**Background**

Contractors who build and repair power lines, masts and mountain huts carry tools and material to sites that no vehicle reaches. They need a heavy-lift cargo hexacopter that one van brings to the last road. A supplier of flight equipment will sell it to them ready to fly, except for the battery packs, which they already own.

**Goals**

- Lift a payload of 15 kg, at a take-off mass of 50 kg at most.
- Give at full thrust at least twice the take-off weight.
- Hover for 12 minutes with full payload, on 80 % of the packs' charge.
- Work from a clearing 3.2 m across, measured over the turning blades.
- Pack to 1,350 mm across and 800 mm high, standing, by hand, without tools or loose parts.
- Stand over a crate 350 mm wide and 250 mm high while it is hooked on.
- Show the crew its arms at dusk.

**Constraints**

- Two packs of 14 cells (51.8 V, 58.8 V full), 20 Ah and 5.6 kg each, 78 x 204 mm at the base and 140 mm high.
- The crate hangs in a four-leg sling whose eyes take a 6 mm pin and are up to 8 mm thick.
- Rough ground, dust and light rain.
- Users replace motors and speed controllers themselves, without soldering.
- 120 aircraft a year. It is a premium product: cost counts, but after mass and reliability.
- The maker is a machine shop for aluminium, with sheet and plastics work. It can't lay up carbon fibre, and its deburring tumbler takes only small parts.

# The design

**What has to be lifted**

I budget 18 kg for the empty aircraft. With 11.2 kg of packs and 15 kg of payload it takes off at about 44 kg, so each rotor holds 44 x 9.81 / 6 = 72 N in hover. Twice the weight asks for 144 N.

Large, slow propellers save current, but the van limits them. Neighbouring rotors on a hexagon stand as far apart as they stand from the centre. With 85 mm between discs, the 3.2 m clearing would allow propellers of 1,010 mm on a radius of 1,095 mm. Folded down from 570 mm above the floor, those arms would need hinges so far out, to keep their ends off it, that the packed aircraft would measure 1,386 mm. Longer legs would cure that, but they add mass and make it tip over sooner. I take 880 mm propellers on a radius of 965 mm, which span 2,810 mm.

By my blade estimate such a propeller gives 73 N for 2.6 N m at 2,500 rpm, and 173 N for 6.2 N m at 3,840 rpm. A 96 x 16 mm frameless outrunner, rated 3.4 N m and 7.6 N m at peak, drives it directly, with no gearbox to carry or grease. Full thrust is 6 x 173 = 1,038 N, or 2.4 times the weight. I design the arms for 216 N a rotor, a quarter more.

**Folding without loose parts**

Removable arms would leave six loose pieces and six power plugs to handle on every trip. Arms that swing sideways don't fit: the hinges stand 497 mm apart and the rotor 468 mm from its hinge, so each pod would land on the next joint. So the arms fold down by 90 degrees. The hinge's place is a balance: further in, the arm's end meets the floor, and further out, the pack grows by 2 mm for every millimetre. At 497 mm the lamps hang 41 mm above the floor and the folded aircraft measures about 1,210 mm.

A hinge pin with a latch would carry flight loads through its play: 0.1 mm over a 20 mm lever is 2.3 mm at the rotor. Instead, a hand-turned sleeve works as a union nut and presses two flat faces together. Thrust makes 216 N x 483 mm = 104 N m there. Over the 23.5 mm from the axis to the edge of the faces, that pulls on the sleeve with about 4.4 kN, which its M50 x 1.5 thread takes over 14 mm. Hand tight, though, the sleeve presses with only 750 N, while hover, less the arm's weight, pulls with 27 N m / 23.5 mm = 1.1 kN. The faces can part a little, and only friction keeps the sleeve from working loose, so it needs a catch, which isn't in the model yet. The 8 mm pin carries none of this moment. Sleeve and sockets are 7075, and the sleeve is hard anodised because its thread and lip run on aluminium.

Two squeezed polyurethane washers brake an arm that is let go. Unscrewed, the sleeve stays captive on the inner socket, where rivet heads stop it. The leads pass above the pin and lie in waves inside the tubes, which give the length that folding takes.

**Arms and body**

Carbon tube would be lighter, but this shop can't make it. The arms are 6061-T6, 40 mm outside and 37 mm inside. The worst section is where the inner arm becomes round, 295 mm from the centre: 216 N x 670 mm / 1,625 mm³ = 89 MPa, against a yield of about 275 MPa. Further in, the arm is square. The flats stop it from turning, and the thick corners take M4 threads. The inner arm starts as a square extrusion with a round bore, and its round part is turned.

At the root the moment is 216 N x 790 mm = 171 N m. Two plates 48 mm apart take it as a pull and a push of about 3.5 kN, through eight screws an arm. They are 2.5 mm sheet, laser-cut. A machined hub would have to be cut from a block almost 400 mm wide. The plates don't fit the tumbler, so a chamfer mill breaks their edges. The canopy is vacuum-formed ABS, since 120 a year won't repay an injection mould of that size.

**Motor and propeller**

Torque runs from the magnets through the bell into the propeller's four screws, and the shaft carries none of it. Thrust pulls on the shaft's head, and a cap under the shaft passes it into the lower of two sealed 6001 bearings and so into a shoulder of the base. A wave washer preloads the pair while the bearings are bonded.

The blades fold, so that they can lie along the hanging arms. Each weighs about 90 g with its centre at 190 mm, and pulls with 0.09 x 0.19 x 402² = 2.8 kN at 3,840 rpm. A hub below and a bridge above share that on a 10 mm steel bush. An aircraft has twelve blades, 1,440 a year in two hands, which is enough for moulds. They are solid glass-filled nylon.

**Power along the arm**

Both packs feed one heavy-copper board in the middle of the body. I estimate 120 A in hover, 330 A at full thrust and 410 A while all rotors speed up. That is 68 A an arm at most, against 80 A for the speed controller. The plug at each arm's root is the tighter limit: it bears 45 A, or 90 A for a minute, so full thrust, at 55 A an arm and above the motors' rated torque, is for short climbs only. Each battery plug sees 165 A at full thrust, against 180 A, and 205 A for moments, against 300 A.

A short could set the aircraft alight, so each pack's plus lead passes through a 200 A class T fuse, in a block taped under the bottom plate. At 11 g its 140 g pull with 15 N on 13 cm² of acrylic foam tape, which bears several times that. Heat-shrink sleeves, which aren't drawn, cover its two lugs. The fuse carries the 165 A of a climb and passes the 205 A. It breaks 20 kA, while 14 cells of only 0.5 mΩ each would drive 58.8 V / 7 mΩ = 8.4 kA through a short.

The controller lies on the arm under the propeller's wash, in a milled, gasketed box whose finned cover is its heat sink. In the body it would need its own cooling and three thick phase leads through every fold, where now one pair and a signal lead pass. All joints to motor and controller are plugs; the two small ones, for the signal and lamp leads, aren't drawn.

**Standing over the crate**

The tray for the packs and the plate for the cargo hang on two cross tubes 327 mm above the floor. The hangers end at 283 mm, and at the crate's height the legs stand 430 mm apart.

I size the legs for a landing at 1.4 m/s with everything aboard, which I estimate at 11 g. If it lands level, each leg takes 1.19 kN. The skid lies 112 mm outside the cross tube's joint, so the leg bends there with 133 N m; over 296 mm³ that is 450 MPa, and the push along the leg adds 14 MPa. 6061 would stay bent. 7075-T6, at about 500 MPa, springs back, with little to spare.

Tray and cargo plate are 2 mm 6061, sized for flight at 2.4 g. Without cargo, full thrust lifts the tray at 1,038 N / (32 kg x 9.81) = 3.3 g, which has still to be worked out. A landing at 11 g would bend both sheets. Each comes off with eight bolts, but this stays open: they need folded edges or more thickness, or the buyer must agree to replace them.

**Putting it together**

Landing gear, lower deck, arms and motors are built apart. Each arm is laid into its saddles and screwed down before it is let go; then come the gear, the upper clamp halves, the flight controller, the top plate, canopy, mast and propellers. A motor comes off with four screws and three plugs.

**Check against the brief**

- Payload 15 kg and take-off mass: not settled. The budget was 44 kg, but adding up the pieces gives 20.8 kg empty, so 47 kg. That leaves 3 kg under the 50 kg, and the stronger legs and the other additions named here must be added to the sum. To be weighed, since at 47 kg and the same 11 g the present legs would see about 495 MPa.
- Thrust: met on paper, 2.4 times the weight, or 2.3 at 47 kg. To be tested. For mountain huts the buyer must name the height, so that thrust and hover time can be worked out for thinner air.
- Hover: 40 Ah x 0.8 / 120 A = 16 minutes at 44 kg. At 47 kg the current grows to 120 A x (47 / 44)^1.5 = 132 A, which leaves 14.5 minutes; to be tested.
- Clearing: met, 2,810 mm.
- Packed size: met, 1,210 mm across and 712 mm high with the mast up, against 1,350 and 800 mm.
- By hand, no loose parts: met; arms, mast and blades all fold that way. Only friction holds the blades, and only friction and weight steady the hanging arms, which is too little for a rough road. So a hook-and-loop strap for each arm, fixed to a leg by its eye, ties it back together with its blades. The farthest arm takes about 1,070 of the strap's 1,200 mm, and the rest overlaps. A jolt of 3 g outward makes 3 x 8 = 24 N m at the fold. The strap lies 0.2 m below the pin, so it takes 120 N, or 60 N in each of its two runs; over 26 cm² of overlap that is 2.3 N/cm², which such tape bears easily in shear. The blades lie about 60 mm outside the tube, so a tight strap bends them in toward it; whether they spring back straight after a long ride is to be tested. In flight the straps lie wound up round the legs, well below the propellers. One left open is long enough to reach a blade, so the crew must check them before take-off. A check can be forgotten: each leg still needs a keeper that holds an open strap.
- Crate: met, 430 mm between the legs and 283 mm under the hangers, against 350 and 250 mm.
- Packs: met. They stand on the tray between the legs with about 5 mm to spare.
- Sling: a 10 mm slot and a 6 mm pin suit the eyes' thickness and bore. But the slot leaves 7 mm above the pin, too little for an eye of 8 mm round bar, so it must be cut 2 mm deeper. The pins come right out and need lanyards.
- Dusk: a lamp ends each arm; brightness to be tested.
- Rain and dust: speed controllers and bearings are sealed, but the body is open underneath, so the distribution board and its soldered joints are varnished, with the sockets' contacts masked. To be tested, and I still expect this board to be the weak spot, so the bottom plate's windows need splash covers.
- Service without soldering: met for the motor; for the controller, only once its two small plugs are in the model.
- Cost: not costed.

Other weak spots: a folded arm rests only 14 to 19 mm under its pin, so 100 N on the pod makes 2.8 kN there. The drives have no contactor; pulling the two battery plugs isolates them. If one pack's fuse opens in flight, the other carries the 132 A of hover but not full thrust, so the crew must land at once. The one current sensor rings both plus leads and can't show this; each pack needs its own. Up to 0.15 m of plus lead between each plug and its fuse stays unprotected, and needs a second, tough sleeve. Whether vibration and heat loosen the fuses' lugs or their tape is to be tested. The legs are sized for a level landing; on rough ground, with one or two legs down first, a hard one may leave them bent, so for hard landings the rough ground of the brief is missed. Before release they must be made stronger and drop-tested for a first touch on one leg, which adds mass and jolts the packs harder. The load on that first leg has still to be worked out, and with it the tube, tees and socket that bear it. The blade roots need a fatigue test. The model doesn't have the stronger legs yet: its legs are still the ones sized for a level landing.

design.py (build123d, millimetres) builds the pieces and their assembly, and ends with product, the parts list, where each made piece names the folder of its shop programs. Its other words: bodies: what moves as one, the first standing still; joins: how the copies of a body hold; joints: a tree, each at 0 in the pose drawn; stops: copies that meet at the end of a range; cables: drawn only; order: each copy with the way it comes from, and how far; show: about six seconds of the product at work; carries: the load of its use; yearly: how many are made in a year; spec: the ratings, loads, sizes and flows of such a product; drives: what moves each axis; tools: tool points with their payload; balances: it walks, flies, swims or balances. Part 1 of 3:

FILE: design.py
"""Folding cargo hexacopter, 1930 mm: six direct-drive rotors on arms that fold down, a battery tray and two skids."""
import functools
import math

from build123d import *



def sin(degrees): return math.sin(math.radians(degrees))
def cos(degrees): return math.cos(math.radians(degrees))
def tan(degrees): return math.tan(math.radians(degrees))


# ---------------------------------------------------------------- sizes
# Layout. The nose is at -y. Heights of body, arms and pods count from the arms' axes.
WHEELBASE, ARM_Z, FOLD_X = 1930, 570, 482
MOTOR_X = WHEELBASE / 2
ARM_ANGLES = range(0, 360, 60)
SIDE_ANGLES = [a + 30 for a in ARM_ANGLES]
PROP_ANGLES = (91, 96, 93, 88, 90, 92)
SIDES = (1, -1)
CLEAR = {2.2: 2.4, 2.5: 2.7, 3: 3.4, 4: 4.5, 5: 5.5, 6: 6.4}  # clearance hole by screw
PITCH = {2.5: 0.45, 3: 0.5, 4: 0.7, 5: 0.8, 6: 1}
LEAD_IN, RIVET_HOLE, RUBBER_GRIP = 0.5, 4.1, 0.5  # a grommet is that much larger than its hole
EDGE_BREAK = 0.3  # on both faces of the four large plates, round their outlines, windows and slots

# Canopy: a lobe over each arm, a flat between; its roof rises to the rear, with a vee valley and a tail wedge
LOBE_R, LOBE_HALF, FLAT_R, FLAT_HALF = 195, 27, 171, 29
SKIRT_Z, SKIRT_DRAFT, SHOULDER_R, CANOPY_WALL = -23.5, 3, 7, 2
VALLEY_Z, VALLEY_Y, ROOF_RISE = 42.5, -145, 4.5
VALLEY = [(0, -165), (42, 52), (230, 104), (230, 230), (-230, 230), (-230, 104), (-42, 52)]
TAIL, TAIL_Y, TAIL_Z, TAIL_RISE = [(0, 44), (76, 200), (-76, 200)], 60, 51, 4.5
NOTCH_W, NOTCH_Z, FORMED_OVER = 41.5, 20.5, 0.4  # the formed skirt may come out that much thicker
SKIRT_SCREWS = [(a, 0, 4) if a % 180 == 90 else (a, -15, 3) for a in SIDE_ANGLES]  # angle, height, thread

# Centre frame
PLATE, DECK, SHEET = 2.5, 24, 2  # the plates' inner faces lie DECK above and below the arms' axes
BOTTOM_INSET, TOP_INSET = 2.7, 5.6
CLAMP_XS, CLAMP_W, CLAMP_T, CLAMP_GAP, CLAMP_SCREW_Y, CLAMP_R = (113, 175), 60, 14, 0.4, 25, 3.5
ROOT_SCREW_Y = 14  # eight screws in the corners of each arm's root pass its bending moment to the plates, as a pull and a push of 3.5 kN
ROOT_SEAT, ROOT_LEAD_IN = 40.4, 1  # takes the arm's square as extruded, 40 +-0.3
DOWEL_D, DOWEL_L = 3, 8  # a dowel in each half of a clamp locates it on its plate, and the arm in it
POST_R0, POST_W, POST_SCREW_R = 154, 10, 158
ARM_WINDOW, SIDE_WINDOW, WINDOW_R = (144, 30, 28), [(72, -18), (72, 18), (116, 32), (116, -32)], 8
LEAD_HOLE, HATCH = 46, (112, 100, 14)
STACK = [(sx * 45, sy * 26) for sx in SIDES for sy in SIDES]
STACK_HOLE = 3.2
WHIP_XY, WHIP_D, WHIP_L = (150, 45), 10, 150
MAST_XY, MAST_WAY, MAST_TAB, MAST_PCD = (156, 150), 30, 34, 22

# Avionics
PDB_R, PDB_T, PDB_LIFT = 68, 2, 6
PDB_Z = -DECK + PDB_LIFT
XT90, XT90_PINS, XT90_R = (22, 21, 10), 10.9, 46  # Amass XT90: length, width, height; pin spacing; where the socket starts
XT90_PLUS = -1  # its plus pole lies on the square side, its minus pole on the bevelled one
XT90_PLUG_L, XT90_DEPTH, XT90_PIN_R, XT90_PIN_D = 18, 10, 43.4, 3.8
BATTERY_PADS, BATTERY_SLOT, BATTERY_LEAD = (7, 9), (19, 4.8), 7  # the plus leads lie toward the nose, the minus leads toward the tail
AUX_PADS = (0, -52)
STANDOFF_L, DAMPER_D, DAMPER_L = 20, 8, 8
CARRIER_Z = PDB_Z + PDB_T + STANDOFF_L + DAMPER_L
CARRIER, CONTROLLER = (102, 80), (48, 72, 16)
PORT, PORT_KEY, PORT_YS, PORT_Z, UPPER_PORT_Z, PORT_PLUG_L = (5, 9, 4.5), (2, 0.8), (-15, 0, 15), 6, 11.5, 4  # JST GH sockets: depth, width, height; a rib keys the plug
ARM_PORTS = [(half, PORT_YS[n], PORT_Z) for half, n in ((0, 1), (0, 2), (180, 0), (180, 1), (180, 2), (0, 0))]  # the way it looks, its place along that wall, its height
UNIT_PORTS = [(270, 0, UPPER_PORT_Z), (0, 28, UPPER_PORT_Z), (180, -28, UPPER_PORT_Z), (270, 12, PORT_Z), (90, 0, PORT_Z)]  # power module, radio, receiver, current sensor, satellite antenna
MODULE_PORT_Z, XT30, COAX_D = 5, (10, 5), 3  # Amass XT30: width, height; MMCX
MODULE_R, POWER_MODULE, RADIO, RECEIVER = 100, (36, 58, 11), (32, 50, 11), (26, 44, 10)
POWER_ANGLE, RADIO_ANGLE, RECEIVER_ANGLE, FEED_R, FEED_D = 270, 30, 150, 134, 16
SENSOR_D, SENSOR_L = (24, 34), 8

# Arms. The inner one is square between the plates and flares into the round.
ARM_D, ARM_BORE, ARM_CORNER, ARM_FIT = 40, 37, 4, 0.1
ROOT_X, FLARE_X0, FLARE_X1, FLARE_D = 105, 195, 295, 54
ROUND_D = ARM_D - ARM_FIT
FLARE_R = ((FLARE_X1 - FLARE_X0) ** 2 + ((FLARE_D - ROUND_D) / 2) ** 2) / (FLARE_D - ROUND_D)
SEAT_D = ARM_D  # both tubes are turned to ROUND_D where they enter a seat

# Fold, measured along the arm from the faces that meet. The sleeve is a union nut: its lip bears behind the inner socket's flange, and it screws on the outer socket.
# Hand tight, 6 N m, it presses the faces together with 750 N, which takes up their play. The arm's weight, 8 N m, pulls on the sleeve with 1.4 kN, and full thrust, 104 N m, with 4.4 kN.
SOCKET_D, FLANGE_D, FLANGE_X, NECK_D = 44, 48, -14, 42
INNER_END, INNER_SEAT, OUTER_SEAT, OUTER_END = -61, -7, 32, 66
THREAD_D, THREAD_P, THREAD_X0, THREAD_X1 = 50, 1.5, 6, 21  # M50 x 1.5
WAY_D, WAY_Z, WAY_BORE = 13, 11.5, 11  # the leads pass above the knuckle, through two rubber bushes
# The knuckle lies under the sleeve: a tongue on the inner socket, a fork with a round nose in the outer one
PIN_X, PIN_Z, PIN_D, PIN_L, PIN_PLAY, LUG_R, TONGUE_W, LUG_PLAY = 15, -5, 8, 32, 0.1, 9.5, 14, 0.1
FORK_W, FORK_X, NOSE_R, NOSE_END, NOSE_RAMP = TONGUE_W + 2 * LUG_PLAY, PIN_X + LUG_R + 0.5, PIN_X - 0.5, 23, 8
FORK_CELLS, FORK_CELL_D, FORK_CELL_L = [(s * 13, 8) for s in SIDES], 8, 26
# Two rubber washers, squeezed by a fifth between tongue and fork, brake the fold with about 4 N m: they take 6 of the 8 J of an arm that is let go, and steady it when it hangs.
BRAKE_WASHER, BRAKE_RECESS = (PIN_D, 15, 2), (16.5, 1.5)
FORK_LEAD_IN, FORK_LEAD_ANGLE = 0.8, 30  # the fork's mouth squeezes them as it slides on
# At 90 degrees the outer socket lies in a saddle of its own radius, 14 to 19 mm under the pin: 2.8 kN for 100 N on the pod. Saddle, tongue and pin bear 20 kN, a free fall without the brake.
SADDLE_X, SADDLE_Z = PIN_X - PIN_Z, -15.5
COLLAR_D, COLLAR_FIT, EAR_L, EAR_W, EAR_Z, EAR_SCREW_Z, EAR_R = 46, 0.1, 9, 13, -30, -26.2, 2.5
SLIT_W, SAW_D, SLIT_Z, SLIT_END = 1.5, 50, -42, INNER_END - 2
SLEEVE_D, SLEEVE_X0, SLEEVE_X1, SLEEVE_PLAY, SLEEVE_TRAVEL = 55, -21, 20, 0.2, 23
RING_X, RING_W, RING_ROOT, RING_CORD = SLEEVE_X0 + 1.5, 2, 46.4, 1.5  # an O-ring in the lip drags on the socket over the sleeve's whole travel
RIVET_D, RIVET_HEAD = 4, (8, 1.5)  # ISO 15983
INNER_RIVET_X, OUTER_RIVET_X = SLEEVE_X0 - SLEEVE_TRAVEL - RIVET_HEAD[0] / 2, 57  # the inner rivets' heads end the sleeve's travel
RELIEF = (THREAD_X0 - 4, THREAD_X0, THREAD_D + 0.4)
FLUTES, FLUTE_D, FLUTE_DEPTH = 12, 14, 0.8
FOLD_RANGE = 90
INNER_OUTSIDE = [(INNER_END, NECK_D - 0.6), (INNER_END + 0.3, NECK_D), (INNER_END + EAR_L, NECK_D), (INNER_END + EAR_L, SOCKET_D - 1), (INNER_END + EAR_L + LEAD_IN, SOCKET_D),
                 (FLANGE_X, SOCKET_D), (FLANGE_X, FLANGE_D), (0, FLANGE_D)]
INNER_INSIDE = [(INNER_END, SEAT_D + 0.6), (INNER_END + 0.3, SEAT_D), (INNER_SEAT, SEAT_D), (INNER_SEAT, 0), (0, 0)]
OUTER_OUTSIDE = [(OUTER_END, SOCKET_D - 1), (OUTER_END - LEAD_IN, SOCKET_D), (THREAD_X1, SOCKET_D), (THREAD_X1, FLANGE_D), (THREAD_X1 - 1, THREAD_D), (THREAD_X0 + 1, THREAD_D), (THREAD_X0, FLANGE_D),
                 (LEAD_IN, FLANGE_D), (0, FLANGE_D - 1)]
OUTER_INSIDE = [(OUTER_END, SEAT_D + 1), (OUTER_END - LEAD_IN, SEAT_D), (OUTER_SEAT, SEAT_D), (OUTER_SEAT, 0), (0, 0)]
SLEEVE_OUTSIDE = [(SLEEVE_X1, SLEEVE_D - 2), (SLEEVE_X1 - 1, SLEEVE_D), (SLEEVE_X0 + 2, SLEEVE_D), (SLEEVE_X0, SLEEVE_D - 4)]
SLEEVE_BORES = [(RELIEF[0], FLANGE_D + SLEEVE_PLAY), (FLANGE_X, FLANGE_D + SLEEVE_PLAY), (FLANGE_X, SOCKET_D + SLEEVE_PLAY), (SLEEVE_X0, SOCKET_D + SLEEVE_PLAY)]

# Pod, measured from the motor's axis
TUBE_END, MOUNT_X0, MOUNT_X1, MOUNT_D = 14, -53, 36, 47
TABLE_Z, TABLE_W, TABLE_T, NECK_W, STEP_X, STEP_Z = 27, 64, 4, 40, -38, 24
JAW_W, JAW_Z, JAW_END, JAW_SCREW_Z, JAW_SCREW_XS = 16, -33, 12, -28.3, (-45, -20, 4)
MOUNT_WINDOWS, MOUNT_WINDOW = (-31, -13, 5), (12, 22, 3)
TUBE_SCREW_X, LENS_SCREW_X, LOCATING_HOLE = -45, 30, 3.2
MOTOR_SCREWS = [(sx * 15, sy * 27.5) for sx in SIDES for sy in SIDES]
TONGUE_SCREWS = [(-45, s * 15) for s in SIDES]

# Motor: a 96 x 16 frameless outrunner on two 6001 bearings
# The lower bearing is bonded under a shoulder and takes the thrust. The upper one floats on a wave washer, which takes up the tolerances and preloads both with 50 N while its adhesive sets.
BEARING, BEARING_SEAT, PILOT_D, PILOT_Z, PILOT_ROOM, WASHER_WAY = (12, 28, 8), 28.02, 32, 25.5, 0.5, 20
BASE_D, BASE_Z0, RIM_Z, BASE_TOP, DISH_Z, DISH_D, CARRIER_D, SHELF_Z = 108, 29, 41.5, 57, 31, 103, 72, 39
BEARING_ZS, WAVE_WASHER = (PILOT_Z, BASE_TOP - BEARING[2]), (23, 27.6, 1.5)
LIP_ZS, LIP_D = (PILOT_Z + BEARING[2], BEARING_ZS[1] - WAVE_WASHER[2]), 23
STATOR_D, STATOR_BORE, STATOR_Z, STATOR_L, SLOTS, STATOR_STOP = 96, 62, 43.5, 16, 36, 65
KEY_D, KEY_R, KEY_ANGLE = 5, STATOR_BORE / 2 + 1, 45  # a round key in the stator's bore clocks it
CELL_R, CELL_W, CELL_SWEEP, CELL_Z = 22, 10.5, 52, 31
VENT_R, VENT_W, VENT_SWEEP, VENT_ANGLES, LEAD_NOTCH = 43.5, 8, 26, (0, 45, 90, 135, 225, 270, 315), (46, 22)
BASE_OUTSIDE = [(PILOT_Z, PILOT_D - 1.1), (PILOT_Z + LEAD_IN, PILOT_D - 0.1), (TABLE_Z, PILOT_D - 0.1), (TABLE_Z, CARRIER_D), (BASE_Z0, CARRIER_D), (BASE_Z0, BASE_D - 4), (BASE_Z0 + 2, BASE_D),
                (RIM_Z - 1, BASE_D), (RIM_Z, BASE_D - 2), (RIM_Z, STATOR_STOP), (STATOR_Z, STATOR_STOP), (STATOR_Z, STATOR_BORE - 0.06), (BASE_TOP - LEAD_IN, STATOR_BORE - 0.06), (BASE_TOP, STATOR_BORE - 1.06)]
BASE_INSIDE = [(PILOT_Z, BEARING_SEAT + 0.6), (PILOT_Z + 0.3, BEARING_SEAT), (LIP_ZS[0], BEARING_SEAT), (LIP_ZS[0], LIP_D), (LIP_ZS[1], LIP_D), (LIP_ZS[1], BEARING_SEAT),
               (BASE_TOP - 0.3, BEARING_SEAT), (BASE_TOP, BEARING_SEAT + 0.6)]
BELL_D, BELL_Z0, BELL_RIM, CONE_Z, BELL_TOP, BOSS_D = 105, 42.5, 67.5, 72.5, 74, 40
ROTOR_D, ROTOR_Z, YOKE_BORE, MAGNET, POLES, BELL_BORE = 103, 61, 100.4, (1.8, 5.8), 42, 100
BELL_FLOOR = 65.5
SPACER_L = BELL_FLOOR - BASE_TOP
BELL_VENTS, BELL_VENT_H, BELL_VENT_R, BELL_VENT_W, BELL_VENT_SWEEP = 12, 3, 57, 20, 8
FAN_R, FAN_W, FAN_SWEEP, FAN_DEPTH, FAN_CELLS = 29, 14, 24, 2.5, 6
BELL_OUTSIDE = [(BELL_TOP, BOSS_D - 1), (BELL_TOP - LEAD_IN, BOSS_D), (CONE_Z, BOSS_D), (BELL_RIM, BELL_D - 1), (BELL_RIM - LEAD_IN, BELL_D), (BELL_Z0, BELL_D)]
BELL_INSIDE = [(BELL_Z0, ROTOR_D + 0.6), (BELL_Z0 + 0.3, ROTOR_D), (ROTOR_Z, ROTOR_D), (ROTOR_Z, BELL_BORE), (BELL_FLOOR, BELL_BORE), (BELL_FLOOR, BEARING[0]), (BELL_TOP - LEAD_IN, BEARING[0]), (BELL_TOP, BEARING[0] + 1)]
SPIGOT_D, SPIGOT_L, SHAFT_Z0, SHAFT_PRESS, SHAFT_TAP, SHAFT_RECESS = 16, 4, PILOT_Z, 0.04, 12, (8, 5)
SHAFT_OUTSIDE = [(SHAFT_Z0, BEARING[0] - 1), (SHAFT_Z0 + LEAD_IN, BEARING[0]), (BELL_FLOOR - 1, BEARING[0]), (BELL_FLOOR - 1, BEARING[0] + SHAFT_PRESS), (BELL_TOP, BEARING[0] + SHAFT_PRESS),
                 (BELL_TOP, SPIGOT_D - 0.06), (BELL_TOP + SPIGOT_L - LEAD_IN, SPIGOT_D - 0.06), (BELL_TOP + SPIGOT_L, SPIGOT_D - 1.06)]
LEAD_OUT, LEAD_ANGLE, LEAD_PITCH = (44, 35), 112, 4.2  # where the phase leads leave the stator: radius, height; they run round the dish to the notch
INNER_SPACER, SPACER_EDGE = (12.08, 16), 0.3
CAP_D, CAP_T, CAP_SINK = 16, 4.5, 11.2  # countersunk for ISO 10642 M5

# Folding propeller, 34.7 inch, of 14 inch pitch at three quarters of its radius: 73 N for 2.6 N m in hover at 2500 rpm, 173 N for 6.2 N m at 3840 rpm
PROP_D, PIVOT_X, PROP_PCD = 880, 33.5, 30
PROP_SCREWS = [(PROP_PCD / 2 * cos(a), PROP_PCD / 2 * sin(a)) for a in range(45, 360, 90)]
HUB_T, HUB_W, ROOT_R, ROOT_T, ROOT_L, ROOT_BORE, BLADE_WASHER = 4.5, 24, 14, 10, 10, 10.2, (10.2, 22, 1)
ROOT_PAD_T, ROOT_BOSS = 6.5, 18  # the root has its full thickness only in a boss round the pivot, so that it freezes sound without cores
HUB_Z = BELL_TOP + HUB_T
BLADE_Z = HUB_Z + BLADE_WASHER[2] + ROOT_T / 2
BLADE_SHIM, BLADE_SPRING = (10.2, 22, 0.5), (10.2, 20, 0.5, 0.8)  # DIN 2093 C 20: bore, outside, thickness, fitted height; 1.15 high when free, it presses with 230 N
SHIM_Z = BLADE_Z + ROOT_T / 2 + BLADE_WASHER[2]
BRIDGE_Z = SHIM_Z + BLADE_SHIM[2] + BLADE_SPRING[3]
STOP_X, STOP_L, STOP_W = 17, 18, 4
BRIDGE_T, BRIDGE_W, BRIDGE_BOSS, BRIDGE_SEAT, BRIDGE_HOLES = 4, 20, (17, 3), 3, (7, 4)
BUSH_D, BUSH_FLANGE, BUSH_TOP = 10, (13, 1.5), BRIDGE_Z + BRIDGE_SEAT  # the screw draws the bridge down on the bush with 8 N m; only the disc spring squeezes the blade
BUSH_OUTSIDE = [(BUSH_TOP, BUSH_D - 0.85), (BUSH_TOP - 0.4, BUSH_D - 0.05), (HUB_Z, BUSH_D - 0.05), (HUB_Z - LEAD_IN, BUSH_D + 0.04), (BELL_TOP, BUSH_D + 0.04),
                (BELL_TOP, BUSH_FLANGE[0]), (BELL_TOP - BUSH_FLANGE[1], BUSH_FLANGE[0])]
STOP_REACH = math.hypot(PIVOT_X - STOP_X, (STOP_L - STOP_W) / 2)
BLADE_SWING = 180 - math.degrees(math.acos((PIVOT_X - STOP_X) / STOP_REACH) + math.asin((ROOT_R + STOP_W / 2) / STOP_REACH))
# radius; leading edge ahead of and above the pivot; trailing edge behind and below it; thickness; how far the section is an aerofoil
BLADE_ROWS = [(PIVOT_X, 12, 0, 12, 0, 6.3, 0), (48, 13, 0, 13, 0, 6.3, 0), (62, 16, 0.5, 18, 1, 6.4, 0.4), (92, 21, 3, 28, 4.5, 6.3, 0.9), (128, 25, 6, 37, 11, 5.6, 1), (160, 27, 7, 40, 13, 5.3, 1),
              (190, 25.5, 6.5, 34, 10, 5.2, 1), (220, 24, 5.5, 31, 7.5, 5, 1), (300, 21, 4.5, 24, 3.5, 4.2, 1), (390, 16.5, 4, 19, 1.5, 2.8, 1), (420, 14, 3.5, 16, 0, 2.2, 1), (PROP_D / 2, 8, 3, 11, -1.5, 1.8, 1)]
BLADE_SECTIONS, BLADE_CAMBER, BLADE_NOSE = 30, 0.03, 0.6  # the section is fullest toward its nose, which keeps its mass forward against flutter

# Speed controller on the arm: a varnished board in a box that a gasket and two glands seal
ESC_X0, ESC_X1, ESC_W, ESC_R, ESC_WALL = -172, -65, 48, 4, 2.5
ESC_X, ESC_L = (ESC_X0 + ESC_X1) / 2, ESC_X1 - ESC_X0
ESC_Z0, ESC_FLOOR, ESC_SPLIT, ESC_ROOF, ESC_TOP, ESC_BEVEL, ESC_CHANNEL = 13, 21.5, 27, 37, 43, 3.5, 34
ESC_SCREWS, ESC_BOSS_R, ESC_SINK = [(ESC_X + sx * 49, sy * 19.5) for sx in SIDES for sy in SIDES], 4, (6, 6)
FIN_X0, FIN_PITCH, FIN_GAP, FIN_DEPTH, FIN_GAPS = -130, 4, 2.5, 2.5, 7
LABEL_X, LABEL, FLANK_GROOVE = -150, (26, 28, 0.3), (20, 2, 0.8, -146, 20)  # the panel for the warning label; a groove along each flank: height, width, depth, start, cutter
NOSE_X, NOSE_W, NOSE_Z, NOSE_WAY = -55.5, 25, 39, 19
GASKET_T, GASKET_IN, GASKET_OUT, REBATE = 1, 0.7, 1.3, (1.4, 0.8)  # it lies in a rebate of the tray, and the cover seats on the land round it
FEED_X, GROMMET = -152, (18, 20, 1, 6)  # hole, flange, flange thickness, length
PAD_T, BOARD_BOSS, BOARD_T, BOARD_GAP, SOLDER_RELIEF = 0.5, (5.5, 0.4), 1.6, 0.6, (22, 18, 1.5)  # the board seats on bosses, which leave the pad squeezed by a fifth
BOARD_Z = ESC_ROOF - BOARD_BOSS[1] - BOARD_T
CAN_X, CAN_Y, CAN_Z, CAN_D, CAN_L, CAN_LEG_X, CAN_START, CAN_PITCH, CAN_LEG_D = -132.5, 14.5, 27.1, 10, 25, 3.5, 5, 5, 0.8  # four link capacitors lie in pairs, their legs toward each other
CAN_FOOT, CUSHION = 3, (58, 6, 1)
BOARD_SCREWS = [(-166, 0), *[(x, s * y) for x, y in ((CAN_X, 8.8), (-80, 16.5)) for s in SIDES]]
SUPPLY_Y, SUPPLY_HOLE, SIGNAL_X, LAMP_LEAD_X, PHASE_X, PHASE_Y = 3.4, 3.4, FEED_X - 6, FEED_X + 6, -76, 6
SUPPLY_D, SIGNAL_D, LAMP_LEAD_D, PHASE_D = 5, 3, 2.5, 4
BULLET_D, BULLET_PIN, BULLET_SOCKET_L, BULLET_PLUG_L = 5.2, (4, 9), 13, 6  # 4 mm bullet connectors
SHRINK_TUBE = (BULLET_D - 0.04, BULLET_D + 0.6, BULLET_PLUG_L + 1.5)  # bore, outside and length as shrunk on each phase plug, from the seal to over its lead's jacket
SEAL_X, SEAL_T, SEAL_SQUEEZE, SEAL_Z, PHASE_Z = -68, 5, 1.12, (ESC_SPLIT + ESC_ROOF) / 2, BOARD_Z - BULLET_D / 2
BAND_T, BAND_WALL, BAND_SCREW_Y, BAND_W, BAND_Z0, BAND_GAP = 8, 3, 27.5, 62, 2, 0.3
BAND_X = ESC_X0 + BAND_T / 2

# Lamp
LENS_X0, LENS_X1, LENS_D, LENS_BORE, LENS_FLANGE, LENS_WALL, LENS_ROUND = 25, 56, 42, 35.5, 2.5, 2.5, 5
LENS_SPIGOT = SEAT_D - 0.2
RIBS, RIB_D, LAMP_BOARD_D, LAMP_BOSS_Y, LAMP_BOSS_D, LAMP_BOARD_X, LAMP_PILOT = 14, 5, 33, 11.5, 5, 45, 1.9

# Landing gear; heights from the floor. At 44 kg its legs spring back from 11 g, a landing at 1.4 m/s; the skids' tees reach the ground before their ends can yield.
FOOT_D, FOOT_L, FOOT_R, FOOT_END, FOOT_BORE, SKID_X, SKID_L, SKID_D, SKID_WALL = 38, 145, 6, 8, 14.5, 310, 570, 15, 2
LEG_Y, LEG_D, LEG_WALL, SPLAY, BRACE_Z, TUBE_FIT = 82, 18, 1.5, 20, 327, 0.1
SKID_Z, UNDERSIDE = FOOT_D / 2, ARM_Z - DECK - PLATE
LEG_SPAN = (UNDERSIDE - SKID_Z) / cos(SPLAY)  # from the skid's axis to the bottom plate
BRACE_AT = (BRACE_Z - SKID_Z) / cos(SPLAY)
LEG_TOP_X, BRACE_X = SKID_X - LEG_SPAN * sin(SPLAY), SKID_X - BRACE_AT * sin(SPLAY)
LEG_FLANGE, LEG_BOSS, LEG_SEAT, LEG_BOLT_AT = (27, 44, 4), (23, 8, 44), 12, 32
LEG_SCREWS = [(x, s * 17) for x in (9, -5) for s in SIDES]
TEE_T, TEE_WALL, TEE_ROUND, TEE_CROTCH, TEE_BOLT_AT, CROSS_HOLE = 23, 2.5, 8, 5.5, 26, 3.2
SKID_TEE = dict(run_d=SKID_D, branch_d=LEG_D, angle=90, run=36, reach=36, floor=11)
BRACE_TEE = dict(run_d=LEG_D, branch_d=SKID_D, angle=90 - SPLAY, run=48, reach=36, floor=2)
BRACE_SHORT, LEG_SHORT = 13, 0.5  # the brace ends this far from the leg's axis, and the leg this far from its seats' floors

# Tray
TRAY, CARGO_PLATE, TRAY_GAP = (320, 214, 12), (320, 218, 6), 10
TRAY_CLAMP_X, TRAY_CLAMP, TRAY_BOLT_Y, TRAY_SLIT = 145, (10, 32), 11.5, 3
MESH, MESH_PITCH, MESH_XS, MESH_ROWS = 11, 15, (-88, 0, 88), 13
MESH_COLUMNS = (5, 4, 5)
STRAP_X, STRAP_YS, STRAP_HALF, STRAP_W, STRAP_T, STRAP_SLOT = 88, (-55, 55), 43, 20, 2.4, (3.2, 22)  # an empty strap lies double
STRAP_RISE, LONG_STRAP_RISE = 82, 108
ARM_STRAP_L, ARM_STRAP_LEGS = 1200, (1, 0, 3, 3, 2, 1)  # one ties back each folded arm with its blades; the leg that carries it
GRIP_PAD = (78, 204, 2)  # under each pack, perforated like the tray
CARGO_WINDOWS = [(x, 0, 80, 116) for x in (-100, 0, 100)]
HANGER_XY, HANGER, HANGER_SLOT, HANGER_PIN_Z, HANGER_SCREW_X, CARGO_PIN_D = (103, 96), (24, 20, 32), (10, 20), -22, 7, 6
PLUG, PLUG_PLACES, PLUG_PIN, PLUG_BORE = (29, 14, 36), ((175, 0, 421), (-178, -40, 390)), 7, 10
PACK_FUSE, PACK_FUSE_AT = (56, 24, 8, 20), (76, -56)  # length and width of its block, diameter and length of its lugs; its middle and its lugs' height, which leaves the lead room to bend

# Mast; heights from its tab
MAST_HINGE_Z, MAST_FOOT_TOP, MAST_SEAT_Z, MAST_D, MAST_TOP = 12, 42, 28, 5, 150
SEAT = (30, 2, 9, 10)  # plate and its thickness, hub and its length
ANTENNA_D, ANTENNA_H = 64, 16


# ---------------------------------------------------------------- shared outlines
def half_section(outside, inside=None, axis=Axis.Z):
    """The section to revolve, from rows of (place along the axis, diameter)."""
    rows = outside + (inside[::-1] if inside else [(outside[-1][0], 0), (outside[0][0], 0)])
    with BuildSketch(Plane.XZ) as section:
        Polygon(*[(d / 2, at) if axis == Axis.Z else (at, d / 2) for at, d in rows], align=None)
    return section.sketch


def plain(start, end, d):
    return [(start, d), (end, d)]


def blind_hole(d, depth, core=None):
    """A drilled hole down from z = 0 that ends in the drill's point; core: the tap drill, which goes three pitches deeper."""
    if core:
        bottom = depth + 3 * PITCH[d]
        rows = [(0, d), (-depth, d), (-depth, core), (-bottom, core), (-bottom - core / 2 / tan(59), 0)]
    else:
        rows = [(0, d), (-depth, d), (-depth - d / 2 / tan(59), 0)]
    with BuildPart() as hole:
        revolve(half_section(rows, [(0, 0)]), Axis.Z)
    return hole.part


def tapped_hole(d, depth):
    return blind_hole(d, depth, round(d - PITCH[d], 2))


def polar(r, angle, across=0):
    return (r * cos(angle) - across * sin(angle), r * sin(angle) + across * cos(angle))


def shifted(points, d):
    """A counter-clockwise outline with every side moved outward by d."""
    normals = [Vector(b[1] - a[1], a[0] - b[0]).normalized() for a, b in zip(points, points[1:] + points[:1])]
    return [tuple(Vector(*p) + (a + b) * (d / (1 + a.dot(b))))[:2] for p, a, b in zip(points, normals[-1:] + normals, normals)]


def frustum(points, z0, z1, d0, d1):
    """Flat facets between the outline grown by d0 at z0 and by d1 at z1."""
    low, high = [[Vector(x, y, z) for x, y in shifted(points, d)] for z, d in ((z0, d0), (z1, d1))]
    sides = [[low[i - 1], low[i], high[i], high[i - 1]] for i in range(len(low))]
    return Solid(Shell([Face(Wire.make_polygon(corners)) for corners in (low[::-1], high, *sides)]))


def kidney(r, sweep, width):
    with BuildSketch() as slot:
        SlotArc(Edge.make_circle(r, start_angle=-sweep / 2, end_angle=sweep / 2), width)
    return slot.sketch


def corners_at(sketch, test):
    return [v for v in sketch.vertices() if test(v.X, v.Y)]


BODY_OUTLINE = [polar(r, a + turn, s * half) for a in ARM_ANGLES for r, half, turn in ((LOBE_R, LOBE_HALF, 0), (FLAT_R, FLAT_HALF, 30)) for s in (-1, 1)]
CLAMP_SCREWS = [polar(x, a, s * CLAMP_SCREW_Y) for a in ARM_ANGLES for x in CLAMP_XS for s in SIDES]
ROOT_SCREWS = [polar(x, a, s * ROOT_SCREW_Y) for a in ARM_ANGLES for x in CLAMP_XS for s in SIDES]
DOWELS = [polar(x, a) for a in ARM_ANGLES for x in CLAMP_XS]
POST_SCREWS = [polar(POST_SCREW_R, a) for a in SIDE_ANGLES]
SOCKET_SCREWS = [(sx * (LEG_TOP_X + x), sy * LEG_Y + y) for sx in SIDES for sy in SIDES for x, y in LEG_SCREWS]
MAST_SCREWS = [tuple(m + p for m, p in zip(MAST_XY, polar(MAST_PCD / 2, MAST_WAY + a))) for a in range(45, 360, 90)]
WHIPS = [(s * WHIP_XY[0], WHIP_XY[1]) for s in SIDES]
TRAY_CLAMPS = [(sx * TRAY_CLAMP_X, sy * LEG_Y) for sx in SIDES for sy in SIDES]
TRAY_BOLTS = [(x, y + s * TRAY_BOLT_Y) for x, y in TRAY_CLAMPS for s in SIDES]
HANGERS = [(sx * HANGER_XY[0], sy * HANGER_XY[1]) for sx in SIDES for sy in SIDES]
HANGER_SCREWS = [(x + s * HANGER_SCREW_X, y) for x, y in HANGERS for s in SIDES]


def skirt_inside(z):
    """How far the inner face of a flat of the skirt lies from the centre at that height."""
    return FLAT_R - SHOULDER_R - (z - SKIRT_Z) * tan(SKIRT_DRAFT) + (SHOULDER_R - CANOPY_WALL) / cos(SKIRT_DRAFT)


def on_skirt(z, out=0):
    """Square to the skirt, that far out from its inner face, for a flat that looks toward +x."""
    return Plane((skirt_inside(z), 0, z), z_dir=(cos(SKIRT_DRAFT), 0, sin(SKIRT_DRAFT))).offset(out).location


# ---------------------------------------------------------------- centre body
@functools.cache
def canopy_core():
    """The canopy's facets, one shoulder radius under its skin."""
    floor, below, above = VALLEY_Z - SHOULDER_R, 20, 100
    skirt = frustum(BODY_OUTLINE, SKIRT_Z - below, SKIRT_Z + above, below * tan(SKIRT_DRAFT) - SHOULDER_R, -above * tan(SKIRT_DRAFT) - SHOULDER_R)
    with BuildPart() as tail:
        add(frustum(TAIL, floor - 1, floor + 22, 0, -23))
        split(bisect_by=Plane((0, TAIL_Y, TAIL_Z - SHOULDER_R), z_dir=(0, -tan(TAIL_RISE), 1)), keep=Keep.BOTTOM)
        add(skirt, mode=Mode.INTERSECT)
    with BuildPart() as core:
        add(skirt)
        split(bisect_by=Plane((0, VALLEY_Y, floor), z_dir=(0, -tan(ROOF_RISE), 1)), keep=Keep.BOTTOM)
        add(frustum(VALLEY, floor, floor + 40, 0, 40), mode=Mode.SUBTRACT)
        add(tail.part)
    return core.part


@functools.cache
def canopy_body(wall=0):
    return offset(canopy_core(), SHOULDER_R - wall, kind=Kind.ARC, mode=Mode.PRIVATE)


def make_canopy():
    outside, inside = canopy_body(), canopy_body(CANOPY_WALL)
    with BuildPart() as canopy:
        add(outside)
        add(inside, mode=Mode.SUBTRACT)
        split(bisect_by=Plane.XY.offset(SKIRT_Z))
        with BuildSketch(Plane.XY.offset(NOTCH_Z)):  # a notch for each arm
            with PolarLocations(LOBE_R, len(ARM_ANGLES)):
                Rectangle(30, NOTCH_W)
        extrude(amount=SKIRT_Z - NOTCH_Z, mode=Mode.SUBTRACT)
        for angle, z, thread in SKIRT_SCREWS:
            with Locations(Rot(0, 0, angle) * on_skirt(z)):
                Cylinder(CLEAR[thread] / 2, 16, mode=Mode.SUBTRACT)
    return canopy.part


def centre_plate(inset):
    """What the two plates share: outline, a window at each arm, and the holes for clamps and posts."""
    with BuildSketch() as plate:
        Polygon(*shifted(BODY_OUTLINE, -inset), align=None)
        fillet(plate.vertices(), WINDOW_R)
        with PolarLocations(ARM_WINDOW[0], len(ARM_ANGLES)):
            RectangleRounded(*ARM_WINDOW[1:], WINDOW_R, mode=Mode.SUBTRACT)
        with Locations(*CLAMP_SCREWS, *ROOT_SCREWS):
            Circle(CLEAR[4] / 2, mode=Mode.SUBTRACT)
        with Locations(*POST_SCREWS):
            Circle(CLEAR[3] / 2, mode=Mode.SUBTRACT)
        with Locations(*DOWELS):
            Circle(DOWEL_D / 2 + 0.1, mode=Mode.SUBTRACT)
    return plate.sketch


def make_bottom_plate():
    blank = centre_plate(BOTTOM_INSET)
    with BuildSketch() as window:
        Polygon(*SIDE_WINDOW, align=None)
        fillet(window.vertices(), WINDOW_R)
    with BuildPart() as plate:
        with BuildSketch():
            add(blank)
            for angle in SIDE_ANGLES:
                add(window.sketch, rotation=angle, mode=Mode.SUBTRACT)
            with Locations(MAST_XY):  # the mast's tab comes out under the skirt
                Circle(MAST_TAB / 2)
                Rectangle(MAST_TAB + 10, MAST_TAB, MAST_WAY, align=(Align.MAX, Align.CENTER))
            Circle(LEAD_HOLE / 2, mode=Mode.SUBTRACT)
            for places, thread in ((SOCKET_SCREWS, 4), (STACK + MAST_SCREWS, 3), (WHIPS, 6)):
                with Locations(*places):
                    Circle(CLEAR[thread] / 2, mode=Mode.SUBTRACT)
        extrude(amount=PLATE)
    return plate.part


def make_top_plate():
    """The ring round its hatch is left whole: in flight all six arms push on it."""
    modules = (POWER_ANGLE, RADIO_ANGLE, RECEIVER_ANGLE)
    blank = centre_plate(TOP_INSET)
    with BuildPart() as plate:
        with BuildSketch():
            add(blank)
            RectangleRounded(*HATCH, mode=Mode.SUBTRACT)
            with Locations(*[polar(FEED_R, a) for a in modules]):  # each module's lead goes down here
                Circle(FEED_D / 2, mode=Mode.SUBTRACT)
        extrude(amount=PLATE)
    return plate.part


def root_clamp(screw_hole):
    """One half of the clamp round an arm's square root."""
    with BuildPart() as clamp:
        with BuildSketch(Plane.YZ) as outline:
            with Locations((0, -CLAMP_GAP / 2)):
                Rectangle(CLAMP_W, DECK - CLAMP_GAP / 2, align=(Align.CENTER, Align.MAX))
            RectangleRounded(ROOT_SEAT, ARM_D, CLAMP_R, mode=Mode.SUBTRACT)
            chamfer(corners_at(outline, lambda y, z: abs(y) < CLAMP_W / 2 - 1 and z > -1), ROOT_LEAD_IN)
        extrude(amount=CLAMP_T / 2, both=True)
        with Locations(*[(0, s * CLAMP_SCREW_Y) for s in SIDES]):
            Hole(screw_hole / 2)
        with Locations(*[(0, s * ROOT_SCREW_Y) for s in SIDES]):
            Hole(CLEAR[4] / 2)
        Hole(DOWEL_D / 2 - 0.01)
    return clamp.part


def make_root_saddle():
    return root_clamp(4)


def make_root_cap():
    return root_clamp(CLEAR[4])


POST_END_TAP, POST_FACE_TAPS = 6.5, {3: 5, 4: 7.2}


def make_edge_post():
    """Spaces the plates at their edge, and takes a screw of the canopy; its outer face leans with the skirt."""
    end_hole, face_holes = tapped_hole(3, POST_END_TAP), {(z, d): tapped_hole(d, POST_FACE_TAPS[d]) for _, z, d in SKIRT_SCREWS}
    with BuildPart() as post:
        with BuildSketch(Plane.XZ):
            Polygon((POST_R0 - POST_SCREW_R, -DECK), *[(skirt_inside(z) - POST_SCREW_R, z) for z in (-DECK, DECK)], (POST_R0 - POST_SCREW_R, DECK), align=None)
        extrude(amount=POST_W / 2, both=True)
        with Locations(*[Plane((0, 0, s * DECK), z_dir=(0, 0, s)) for s in SIDES]):
            add(end_hole, mode=Mode.SUBTRACT)
        for (z, _), hole in face_holes.items():
            with Locations(Pos(-POST_SCREW_R, 0, 0) * on_skirt(z)):
                add(hole, mode=Mode.SUBTRACT)
    return post.part


def make_distribution_board():
    with BuildPart() as board:
        with BuildSketch():
            Circle(PDB_R)
            with Locations(*STACK):
                Circle(STACK_HOLE / 2, mode=Mode.SUBTRACT)
            with Locations(*[(0, s * BATTERY_PADS[1]) for s in SIDES]):  # two leads are soldered in each slot
                SlotOverall(*BATTERY_SLOT, mode=Mode.SUBTRACT)
            with Locations(*[polar(XT90_PIN_R, a, s * XT90_PINS / 2) for a in ARM_ANGLES for s in SIDES]):
                Circle(XT90_PIN_D / 2, mode=Mode.SUBTRACT)
        extrude(amount=PDB_T)
    return board.part


def make_controller_plate():
    with BuildPart() as plate:
        with BuildSketch():
            RectangleRounded(*CARRIER, 10)
            with Locations(*[(s * CARRIER[0] / 2, 0) for s in SIDES]):  # room for the signal leads
                RectangleRounded(40, 38, WINDOW_R, mode=Mode.SUBTRACT)
            with Locations(*STACK):
                Circle(CLEAR[3] / 2, mode=Mode.SUBTRACT)
        extrude(amount=SHEET)
    return plate.part


# ---------------------------------------------------------------- arms
ROOT_TAPS = [(x - ROOT_X, s * ROOT_SCREW_Y) for x in CLAMP_XS for s in SIDES]


def make_inner_arm():
    """Starts at its root."""
    x0, x1, end = FLARE_X0 - ROOT_X, FLARE_X1 - ROOT_X, FOLD_X + INNER_SEAT - ROOT_X
    with BuildPart() as arm:
        with BuildSketch(Plane.YZ):
            RectangleRounded(ARM_D, ARM_D, ARM_CORNER)
            Circle(ARM_BORE / 2, mode=Mode.SUBTRACT)
        extrude(amount=end)
        with BuildSketch(Plane.XZ):
            with BuildLine():
                Polyline((x0, FLARE_D / 2), (0, FLARE_D / 2), (0, 0), (end, 0), (end, ROUND_D / 2 - LEAD_IN), (end - LEAD_IN, ROUND_D / 2), (x1, ROUND_D / 2))
                TangentArc((x1, ROUND_D / 2), (x0, FLARE_D / 2), tangent=(-1, 0))
            make_face()
        revolve(axis=Axis.X, mode=Mode.INTERSECT)
        with Locations(*ROOT_TAPS):
            Cylinder(4 / 2, FLARE_D, mode=Mode.SUBTRACT)
        with Locations(*[(x - ROOT_X, 0) for x in CLAMP_XS]):
            Cylinder(DOWEL_D / 2 + 0.05, FLARE_D, mode=Mode.SUBTRACT)
        with Locations((FOLD_X + INNER_RIVET_X - ROOT_X, 0)):
            Cylinder(RIVET_HOLE / 2, FLARE_D, rotation=(90, 0, 0), mode=Mode.SUBTRACT)
    return arm.part


def saw_slit(start, end, z):
    """What a slitting saw leaves, in the plane y = 0."""
    with BuildSketch(Plane.XZ) as slit:
        with Locations(((start + end) / 2, z)):
            SlotCenterToCenter(end - start, SAW_D)
    return slit.sketch


def tongue_outline():
    with BuildSketch(Plane.XZ) as outline:
        with Locations((PIN_X, PIN_Z)):
            Circle(LUG_R)
            Rectangle(PIN_X, 2 * LUG_R, align=(Align.MAX, Align.CENTER))
    return outline.sketch


def make_inner_socket():
    """Bonded, clamped and riveted on the inner arm; carries the flange that the sleeve pulls on, the tongue of the knuckle and the saddle that ends the fold."""
    with BuildPart() as socket:
        revolve(half_section(INNER_OUTSIDE, INNER_INSIDE, Axis.X), Axis.X)
        extrude(tongue_outline(), TONGUE_W / 2, both=True)
        with Locations((SADDLE_X, 0, SADDLE_Z)):
            Cylinder(SOCKET_D / 2, FLANGE_D / 2, align=(Align.CENTER, Align.CENTER, Align.MAX), mode=Mode.SUBTRACT)
        with BuildSketch(Plane.YZ):
            with Locations((0, WAY_Z)):
                Circle(WAY_D / 2)
        extrude(amount=INNER_SEAT, mode=Mode.SUBTRACT)
        extrude(saw_slit(INNER_END - SAW_D, SLIT_END, SLIT_Z), SLIT_W / 2, both=True, mode=Mode.SUBTRACT)
        with Locations(*[Plane((PIN_X, s * TONGUE_W / 2, PIN_Z), z_dir=(0, s, 0)) for s in SIDES]):
            CounterBoreHole((PIN_D + PIN_PLAY) / 2, BRAKE_RECESS[0] / 2, BRAKE_RECESS[1], TONGUE_W)
        with Locations((INNER_RIVET_X, 0)):
            Cylinder(RIVET_HOLE / 2, THREAD_D, rotation=(90, 0, 0), mode=Mode.SUBTRACT)
    return socket.part


def make_socket_collar():
    """Draws the inner socket's slit neck down on the arm; it goes on after the sleeve, which could not pass its ear."""
    with BuildPart() as collar:
        with BuildSketch(Plane.YZ) as outline:
            Circle(COLLAR_D / 2)
            Rectangle(EAR_W, -EAR_Z, align=(Align.CENTER, Align.MAX))
            fillet(corners_at(outline, lambda y, z: z < -1), EAR_R)
            Circle((NECK_D + COLLAR_FIT) / 2, mode=Mode.SUBTRACT)
            Rectangle(SLIT_W, -EAR_Z, align=(Align.CENTER, Align.MAX), mode=Mode.SUBTRACT)
        extrude(amount=EAR_L / 2, both=True)
        for s, d in ((1, 3), (-1, CLEAR[3])):
            with Locations(Plane((0, s * EAR_W / 2, EAR_SCREW_Z), z_dir=(0, s, 0))):
                Hole(d / 2, EAR_W / 2)
    return collar.part


def nose_waste():
    """Seen from the side: what the outer socket loses under the pin, so that it rolls past the inner socket's face."""
    flat = PIN_Z - NOSE_R
    with BuildSketch(Plane.XZ) as waste:
        with BuildLine():
            RadiusArc((0, PIN_Z), (NOSE_R, flat), -NOSE_R)
            Line((NOSE_R, flat), (NOSE_END, flat))
            RadiusArc((NOSE_END, flat), (NOSE_END + NOSE_RAMP, flat - NOSE_RAMP), NOSE_RAMP)
            Polyline((NOSE_END + NOSE_RAMP, flat - NOSE_RAMP), (NOSE_END + NOSE_RAMP, -THREAD_D), (-THREAD_D / 2, -THREAD_D), (-THREAD_D / 2, PIN_Z), (0, PIN_Z))
        make_face()
    return waste.sketch


def make_outer_socket():
    """Bonded and riveted on the outer tube; carries the sleeve's thread and the fork of the knuckle."""
    with BuildPart() as socket:
        revolve(half_section(OUTER_OUTSIDE, OUTER_INSIDE, Axis.X), Axis.X)
        with BuildSketch(Plane.YZ):
            with Locations((0, WAY_Z - THREAD_D / 2)):
                SlotCenterToCenter(THREAD_D, FORK_W, 90)
        extrude(amount=FORK_X, mode=Mode.SUBTRACT)
        with BuildSketch(Plane.YZ):
            with Locations((0, WAY_Z - THREAD_D / 2)):
                SlotCenterToCenter(THREAD_D, FORK_W + 2 * FORK_LEAD_IN, 90)
        extrude(amount=2 * FORK_LEAD_IN / tan(FORK_LEAD_ANGLE), taper=FORK_LEAD_ANGLE, mode=Mode.SUBTRACT)
        extrude(nose_waste(), THREAD_D, both=True, mode=Mode.SUBTRACT)
        for places, d, depth in (([(0, WAY_Z)], WAY_D, OUTER_SEAT), (FORK_CELLS, FORK_CELL_D, FORK_CELL_L)):
            with Locations(*[Plane((0, y, z), z_dir=(-1, 0, 0)) for y, z in places]):
                Hole(d / 2, depth)
        for x, z, d in ((PIN_X, PIN_Z, PIN_D - 0.02), (OUTER_RIVET_X, 0, RIVET_HOLE)):
            with Locations((x, 0, z)):
                Cylinder(d / 2, THREAD_D, rotation=(90, 0, 0), mode=Mode.SUBTRACT)
    return socket.part


def make_lock_sleeve():
    inside = [*plain(SLEEVE_X1, RELIEF[1], THREAD_D), *plain(*RELIEF)[::-1], *SLEEVE_BORES]
    with BuildPart() as sleeve:
        revolve(half_section(SLEEVE_OUTSIDE, inside, Axis.X), Axis.X)
        revolve(half_section(plain(RING_X, RING_X + RING_W, RING_ROOT), axis=Axis.X), Axis.X, mode=Mode.SUBTRACT)
        with BuildSketch(Plane.YZ.offset(SLEEVE_X0)):
            with PolarLocations((SLEEVE_D + FLUTE_D) / 2 - FLUTE_DEPTH, FLUTES):
                Circle(FLUTE_D / 2)
        extrude(amount=SLEEVE_X1 - SLEEVE_X0, mode=Mode.SUBTRACT)
    return sleeve.part


TUBE_X0 = FOLD_X + OUTER_SEAT
TUBE_L = MOTOR_X + TUBE_END - TUBE_X0
TUBE_HOLES, TUBE_FEED = ((OUTER_RIVET_X - OUTER_SEAT, RIVET_HOLE), (MOTOR_X + TUBE_SCREW_X - TUBE_X0, LOCATING_HOLE)), MOTOR_X + FEED_X - TUBE_X0
TUBE_ENDS = (OUTER_END - OUTER_SEAT + 1, TUBE_END - MOUNT_X0 + 1)  # turned so far from each end
TUBE_OUTSIDE = [(0, ROUND_D - 1), (LEAD_IN, ROUND_D), (TUBE_ENDS[0], ROUND_D), (TUBE_ENDS[0] + 1, ARM_D),
                (TUBE_L - TUBE_ENDS[1] - 1, ARM_D), (TUBE_L - TUBE_ENDS[1], ROUND_D), (TUBE_L - LEAD_IN, ROUND_D), (TUBE_L, ROUND_D - 1)]


def make_outer_tube():
    with BuildPart() as tube:
        revolve(half_section(TUBE_OUTSIDE, plain(0, TUBE_L, ARM_BORE), Axis.X), Axis.X)
        for x, d in TUBE_HOLES:
            with Locations((x, 0)):
                Cylinder(d / 2, 2 * ARM_D, rotation=(90, 0, 0), mode=Mode.SUBTRACT)
        with Locations((TUBE_FEED, 0, ARM_D / 2)):  # the leads go up into the speed controller
            Cylinder(GROMMET[0] / 2, ARM_D / 2, mode=Mode.SUBTRACT)
    return tube.part


# ---------------------------------------------------------------- pod
def mount_section():
    """The extruded section: a ring with the motor's table above and the clamp's jaws below."""
    with BuildSketch() as section:
        Circle(MOUNT_D / 2)
        Rectangle(NECK_W, TABLE_Z, align=(Align.CENTER, Align.MIN))
        with Locations((0, TABLE_Z)):
            Rectangle(TABLE_W, TABLE_T, align=(Align.CENTER, Align.MAX))
        Rectangle(JAW_W, -JAW_Z, align=(Align.CENTER, Align.MAX))
        fillet(corners_at(section, lambda y, z: abs(z) > 1), 1)
    return section.sketch


def mount_waste():
    """Seen from the side: the jaws end before the lamp."""
    with BuildSketch(Plane.XZ) as waste:
        with Locations((JAW_END, -MOUNT_D / 2)):
            RectangleRounded(60, 30, 5, align=(Align.MIN, Align.MAX))
    return waste.sketch


TONGUE_TAP = 6

def make_pod_mount():
    bore = [(MOUNT_X0, SEAT_D + 1), (MOUNT_X0 + LEAD_IN, SEAT_D), (MOUNT_X1 - LEAD_IN, SEAT_D), (MOUNT_X1, SEAT_D + 1)]
    tongue_hole = tapped_hole(3, TONGUE_TAP)
    with BuildPart() as mount:
        extrude(Plane.YZ.offset(MOUNT_X0) * mount_section(), MOUNT_X1 - MOUNT_X0)
        revolve(half_section(bore, axis=Axis.X), Axis.X, mode=Mode.SUBTRACT)
        with Locations((STEP_X, 0, STEP_Z)):  # step for the speed controller's tongue
            Box(30, TABLE_W, TABLE_T, align=(Align.MAX, Align.CENTER, Align.MIN), mode=Mode.SUBTRACT)
        with BuildSketch(Plane.XY.offset(TABLE_Z)):  # the table's wings start under the motor
            with Locations(*[(STEP_X - 15, s * (NECK_W / 2 + 16)) for s in SIDES]):
                RectangleRounded(30, 30, 5)
        extrude(amount=-TABLE_T, mode=Mode.SUBTRACT)
        with Locations((0, 0, TABLE_Z)):
            CounterBoreHole(WASHER_WAY / 2, PILOT_D / 2, TABLE_Z - PILOT_Z + PILOT_ROOM, TABLE_Z / 2)
            with Locations(*MOTOR_SCREWS):
                Hole(CLEAR[4] / 2, TABLE_T)
        with Locations(*[(x, y, STEP_Z) for x, y in TONGUE_SCREWS]):
            add(tongue_hole, mode=Mode.SUBTRACT)
        extrude(mount_waste(), JAW_W, both=True, mode=Mode.SUBTRACT)
        extrude(saw_slit(MOUNT_X0 - SAW_D, JAW_END - 10, SLIT_Z), SLIT_W / 2, both=True, mode=Mode.SUBTRACT)
        with BuildSketch(Plane.XZ):
            with Locations(*[(x, 0) for x in MOUNT_WINDOWS]):
                RectangleRounded(*MOUNT_WINDOW)
            with Locations((TUBE_SCREW_X, 0), (LENS_SCREW_X, 0)):
                Circle(3 / 2)
            with Locations(*[(x, JAW_SCREW_Z) for x in JAW_SCREW_XS]):
                Circle(4 / 2)
        extrude(amount=MOUNT_D, both=True, mode=Mode.SUBTRACT)
        with BuildSketch(Plane.XZ):
            with Locations(*[(x, JAW_SCREW_Z) for x in JAW_SCREW_XS]):
                Circle(CLEAR[4] / 2)
        extrude(amount=JAW_W, mode=Mode.SUBTRACT)
    return mount.part


MOTOR_TAP = 7.2


def make_motor_base():
    cell, vent, screw_hole = kidney(CELL_R, CELL_SWEEP, CELL_W), kidney(VENT_R, VENT_SWEEP, VENT_W), tapped_hole(4, MOTOR_TAP)
    with BuildPart() as base:
        revolve(half_section(BASE_OUTSIDE, BASE_INSIDE), Axis.Z)
        for floor, inner in ((SHELF_Z, STATOR_STOP), (DISH_Z, CARRIER_D)):  # the dish under the winding
            revolve(half_section(plain(floor, RIM_Z, DISH_D), plain(floor, RIM_Z, inner)), Axis.Z, mode=Mode.SUBTRACT)
        with BuildSketch(Plane.XY.offset(CELL_Z)):  # four spokes stay between bearing tube and stator seat
            with PolarLocations(0, 4):
                add(cell)
        extrude(amount=BASE_TOP, mode=Mode.SUBTRACT)
        with Locations((*polar(KEY_R, KEY_ANGLE), BASE_TOP)):
            Hole(KEY_D / 2, BASE_TOP - STATOR_Z)
        with BuildSketch(Plane.XY.offset(BASE_Z0)):  # air vents, and the way of the phase leads
            for angle in VENT_ANGLES:
                add(vent, rotation=angle)
            with Locations((-LEAD_NOTCH[0], 0)):
                RectangleRounded(30, LEAD_NOTCH[1], 4, align=(Align.MAX, Align.CENTER))
        extrude(amount=RIM_Z - BASE_Z0, mode=Mode.SUBTRACT)
        with Locations(*[Plane((x, y, TABLE_Z), z_dir=(0, 0, -1)) for x, y in MOTOR_SCREWS]):
            add(screw_hole, mode=Mode.SUBTRACT)
    return base.part


def make_rotor_bell():
    vent, cell = kidney(BELL_VENT_R, BELL_VENT_SWEEP, BELL_VENT_W), kidney(FAN_R, FAN_SWEEP, FAN_W)
    with BuildPart() as bell:
        revolve(half_section(BELL_OUTSIDE, BELL_INSIDE[::-1]), Axis.Z)
        with BuildSketch(Plane.XY.offset(BELL_FLOOR)):  # cooling air leaves under the cap's rim
            with PolarLocations(0, BELL_VENTS):
                add(vent)
        extrude(amount=-BELL_VENT_H, mode=Mode.SUBTRACT)
        with BuildSketch(Plane.XY.offset(BELL_FLOOR)):  # the ribs between these cells fan it
            with PolarLocations(0, FAN_CELLS):
                add(cell)
        extrude(amount=FAN_DEPTH, mode=Mode.SUBTRACT)
        with Locations(*[(x, y, BELL_TOP) for x, y in PROP_SCREWS]):
            Hole(4 / 2)
    return bell.part


def make_motor_shaft():
    """Its head is the propeller's spigot, and holds the bell against the thrust."""
    screw_hole, recess = tapped_hole(5, SHAFT_TAP), blind_hole(*SHAFT_RECESS)
    with BuildPart() as shaft:
        revolve(half_section(SHAFT_OUTSIDE), Axis.Z)
        with Locations(Plane((0, 0, SHAFT_Z0), z_dir=(0, 0, -1))):
            add(screw_hole, mode=Mode.SUBTRACT)
        with Locations((0, 0, BELL_TOP + SPIGOT_L)):
            add(recess, mode=Mode.SUBTRACT)
    return shaft.part


CAP_OUTSIDE = [(0, CAP_D - 2 * LEAD_IN), (LEAD_IN, CAP_D), (CAP_T, CAP_D)]


def make_shaft_cap():
    """Screwed tight on the shaft's end, it carries the thrust into the lower bearing; no drive torque passes through it."""
    with BuildPart() as cap:
        revolve(half_section(CAP_OUTSIDE, [(0, CAP_SINK), *plain((CAP_SINK - CLEAR[5]) / 2, CAP_T, CLEAR[5])]), Axis.Z)
    return cap.part


def ring(bore, outside, length, edge=0):
    with BuildPart() as body:
        revolve(half_section(plain(0, length, outside), plain(0, length, bore)), Axis.Z)
        if edge:
            chamfer(body.edges().filter_by(GeomType.CIRCLE), edge)
    return body.part


def make_inner_spacer():
    return ring(*INNER_SPACER, SPACER_L, SPACER_EDGE)


# ---------------------------------------------------------------- propeller
def make_prop_hub():
    with BuildPart() as hub:
        with BuildSketch(Plane.XY.offset(BELL_TOP)) as plate:
            Circle(BOSS_D / 2)
            SlotCenterToCenter(2 * PIVOT_X, HUB_W)
            fillet(corners_at(plate, lambda x, y: abs(x) < BOSS_D / 2 and abs(y) > 1), 6)
            Circle(SPIGOT_D / 2, mode=Mode.SUBTRACT)
            for places, d in ((PROP_SCREWS, CLEAR[4]), ([(s * PIVOT_X, 0) for s in SIDES], BUSH_D)):
                with Locations(*places):
                    Circle(d / 2, mode=Mode.SUBTRACT)
        extrude(amount=HUB_T)
        with BuildSketch(Plane.XY.offset(HUB_Z)):  # two posts carry the bridge and end the blades' swing
            with Locations(*[(s * STOP_X, 0) for s in SIDES]):
                SlotOverall(STOP_L, STOP_W, 90)
        extrude(amount=BRIDGE_Z - HUB_Z)
    return hub.part


def make_prop_bridge():
    pivots = [(s * PIVOT_X, 0) for s in SIDES]
    with BuildPart() as bridge:
        with BuildSketch() as plate:
            Rectangle(2 * PIVOT_X, BRIDGE_W)
            with Locations(*pivots):
                Circle(HUB_W / 2)
            fillet(corners_at(plate, lambda x, y: abs(y) > 1), 12)
            with Locations(*[(s * BRIDGE_HOLES[0], 0) for s in SIDES]):
                Circle(BRIDGE_HOLES[1] / 2, mode=Mode.SUBTRACT)
        extrude(amount=BRIDGE_T)
        with BuildSketch(Plane.XY.offset(BRIDGE_T)):
            with Locations(*pivots):
                Circle(BRIDGE_BOSS[0] / 2)
        extrude(amount=BRIDGE_BOSS[1])
        chamfer(bridge.edges().group_by(Axis.Z)[-1], 1.5)
        with Locations(*[Plane((x, y, 0), z_dir=(0, 0, -1)) for x, y in pivots]):
            CounterBoreHole(CLEAR[6] / 2, BUSH_D / 2, BRIDGE_SEAT)
    return bridge.part


def make_blade_bush():
    with BuildPart() as bush:
        revolve(half_section(BUSH_OUTSIDE, plain(BUSH_OUTSIDE[0][0], BUSH_OUTSIDE[-1][0], 6)), Axis.Z)
    return bush.part


def even_rows(rows, count):
    """Rows at even steps of their first column, on curves through the given ones that never overshoot them."""
    rates = [[(v - u) / (b[0] - a[0]) for u, v in zip(a, b)] for a, b in zip(rows, rows[1:])]
    slopes = [rates[0], *([2 * p * q / (p + q) if p * q > 0 else 0 for p, q in zip(a, b)] for a, b in zip(rates, rates[1:])), rates[-1]]
    out = []
    for i in range(count):
        at = rows[0][0] + (rows[-1][0] - rows[0][0]) * i / (count - 1)
        k = max(j for j in range(len(rows) - 1) if rows[j][0] <= at)
        h = rows[k + 1][0] - rows[k][0]
        t = (at - rows[k][0]) / h
        out.append([(1 + 2 * t) * (1 - t) ** 2 * a + t * (1 - t) ** 2 * h * p + t * t * (3 - 2 * t) * b + t * t * (t - 1) * h * q for a, b, p, q in zip(rows[k], rows[k + 1], slopes[k], slopes[k + 1])])
    return out
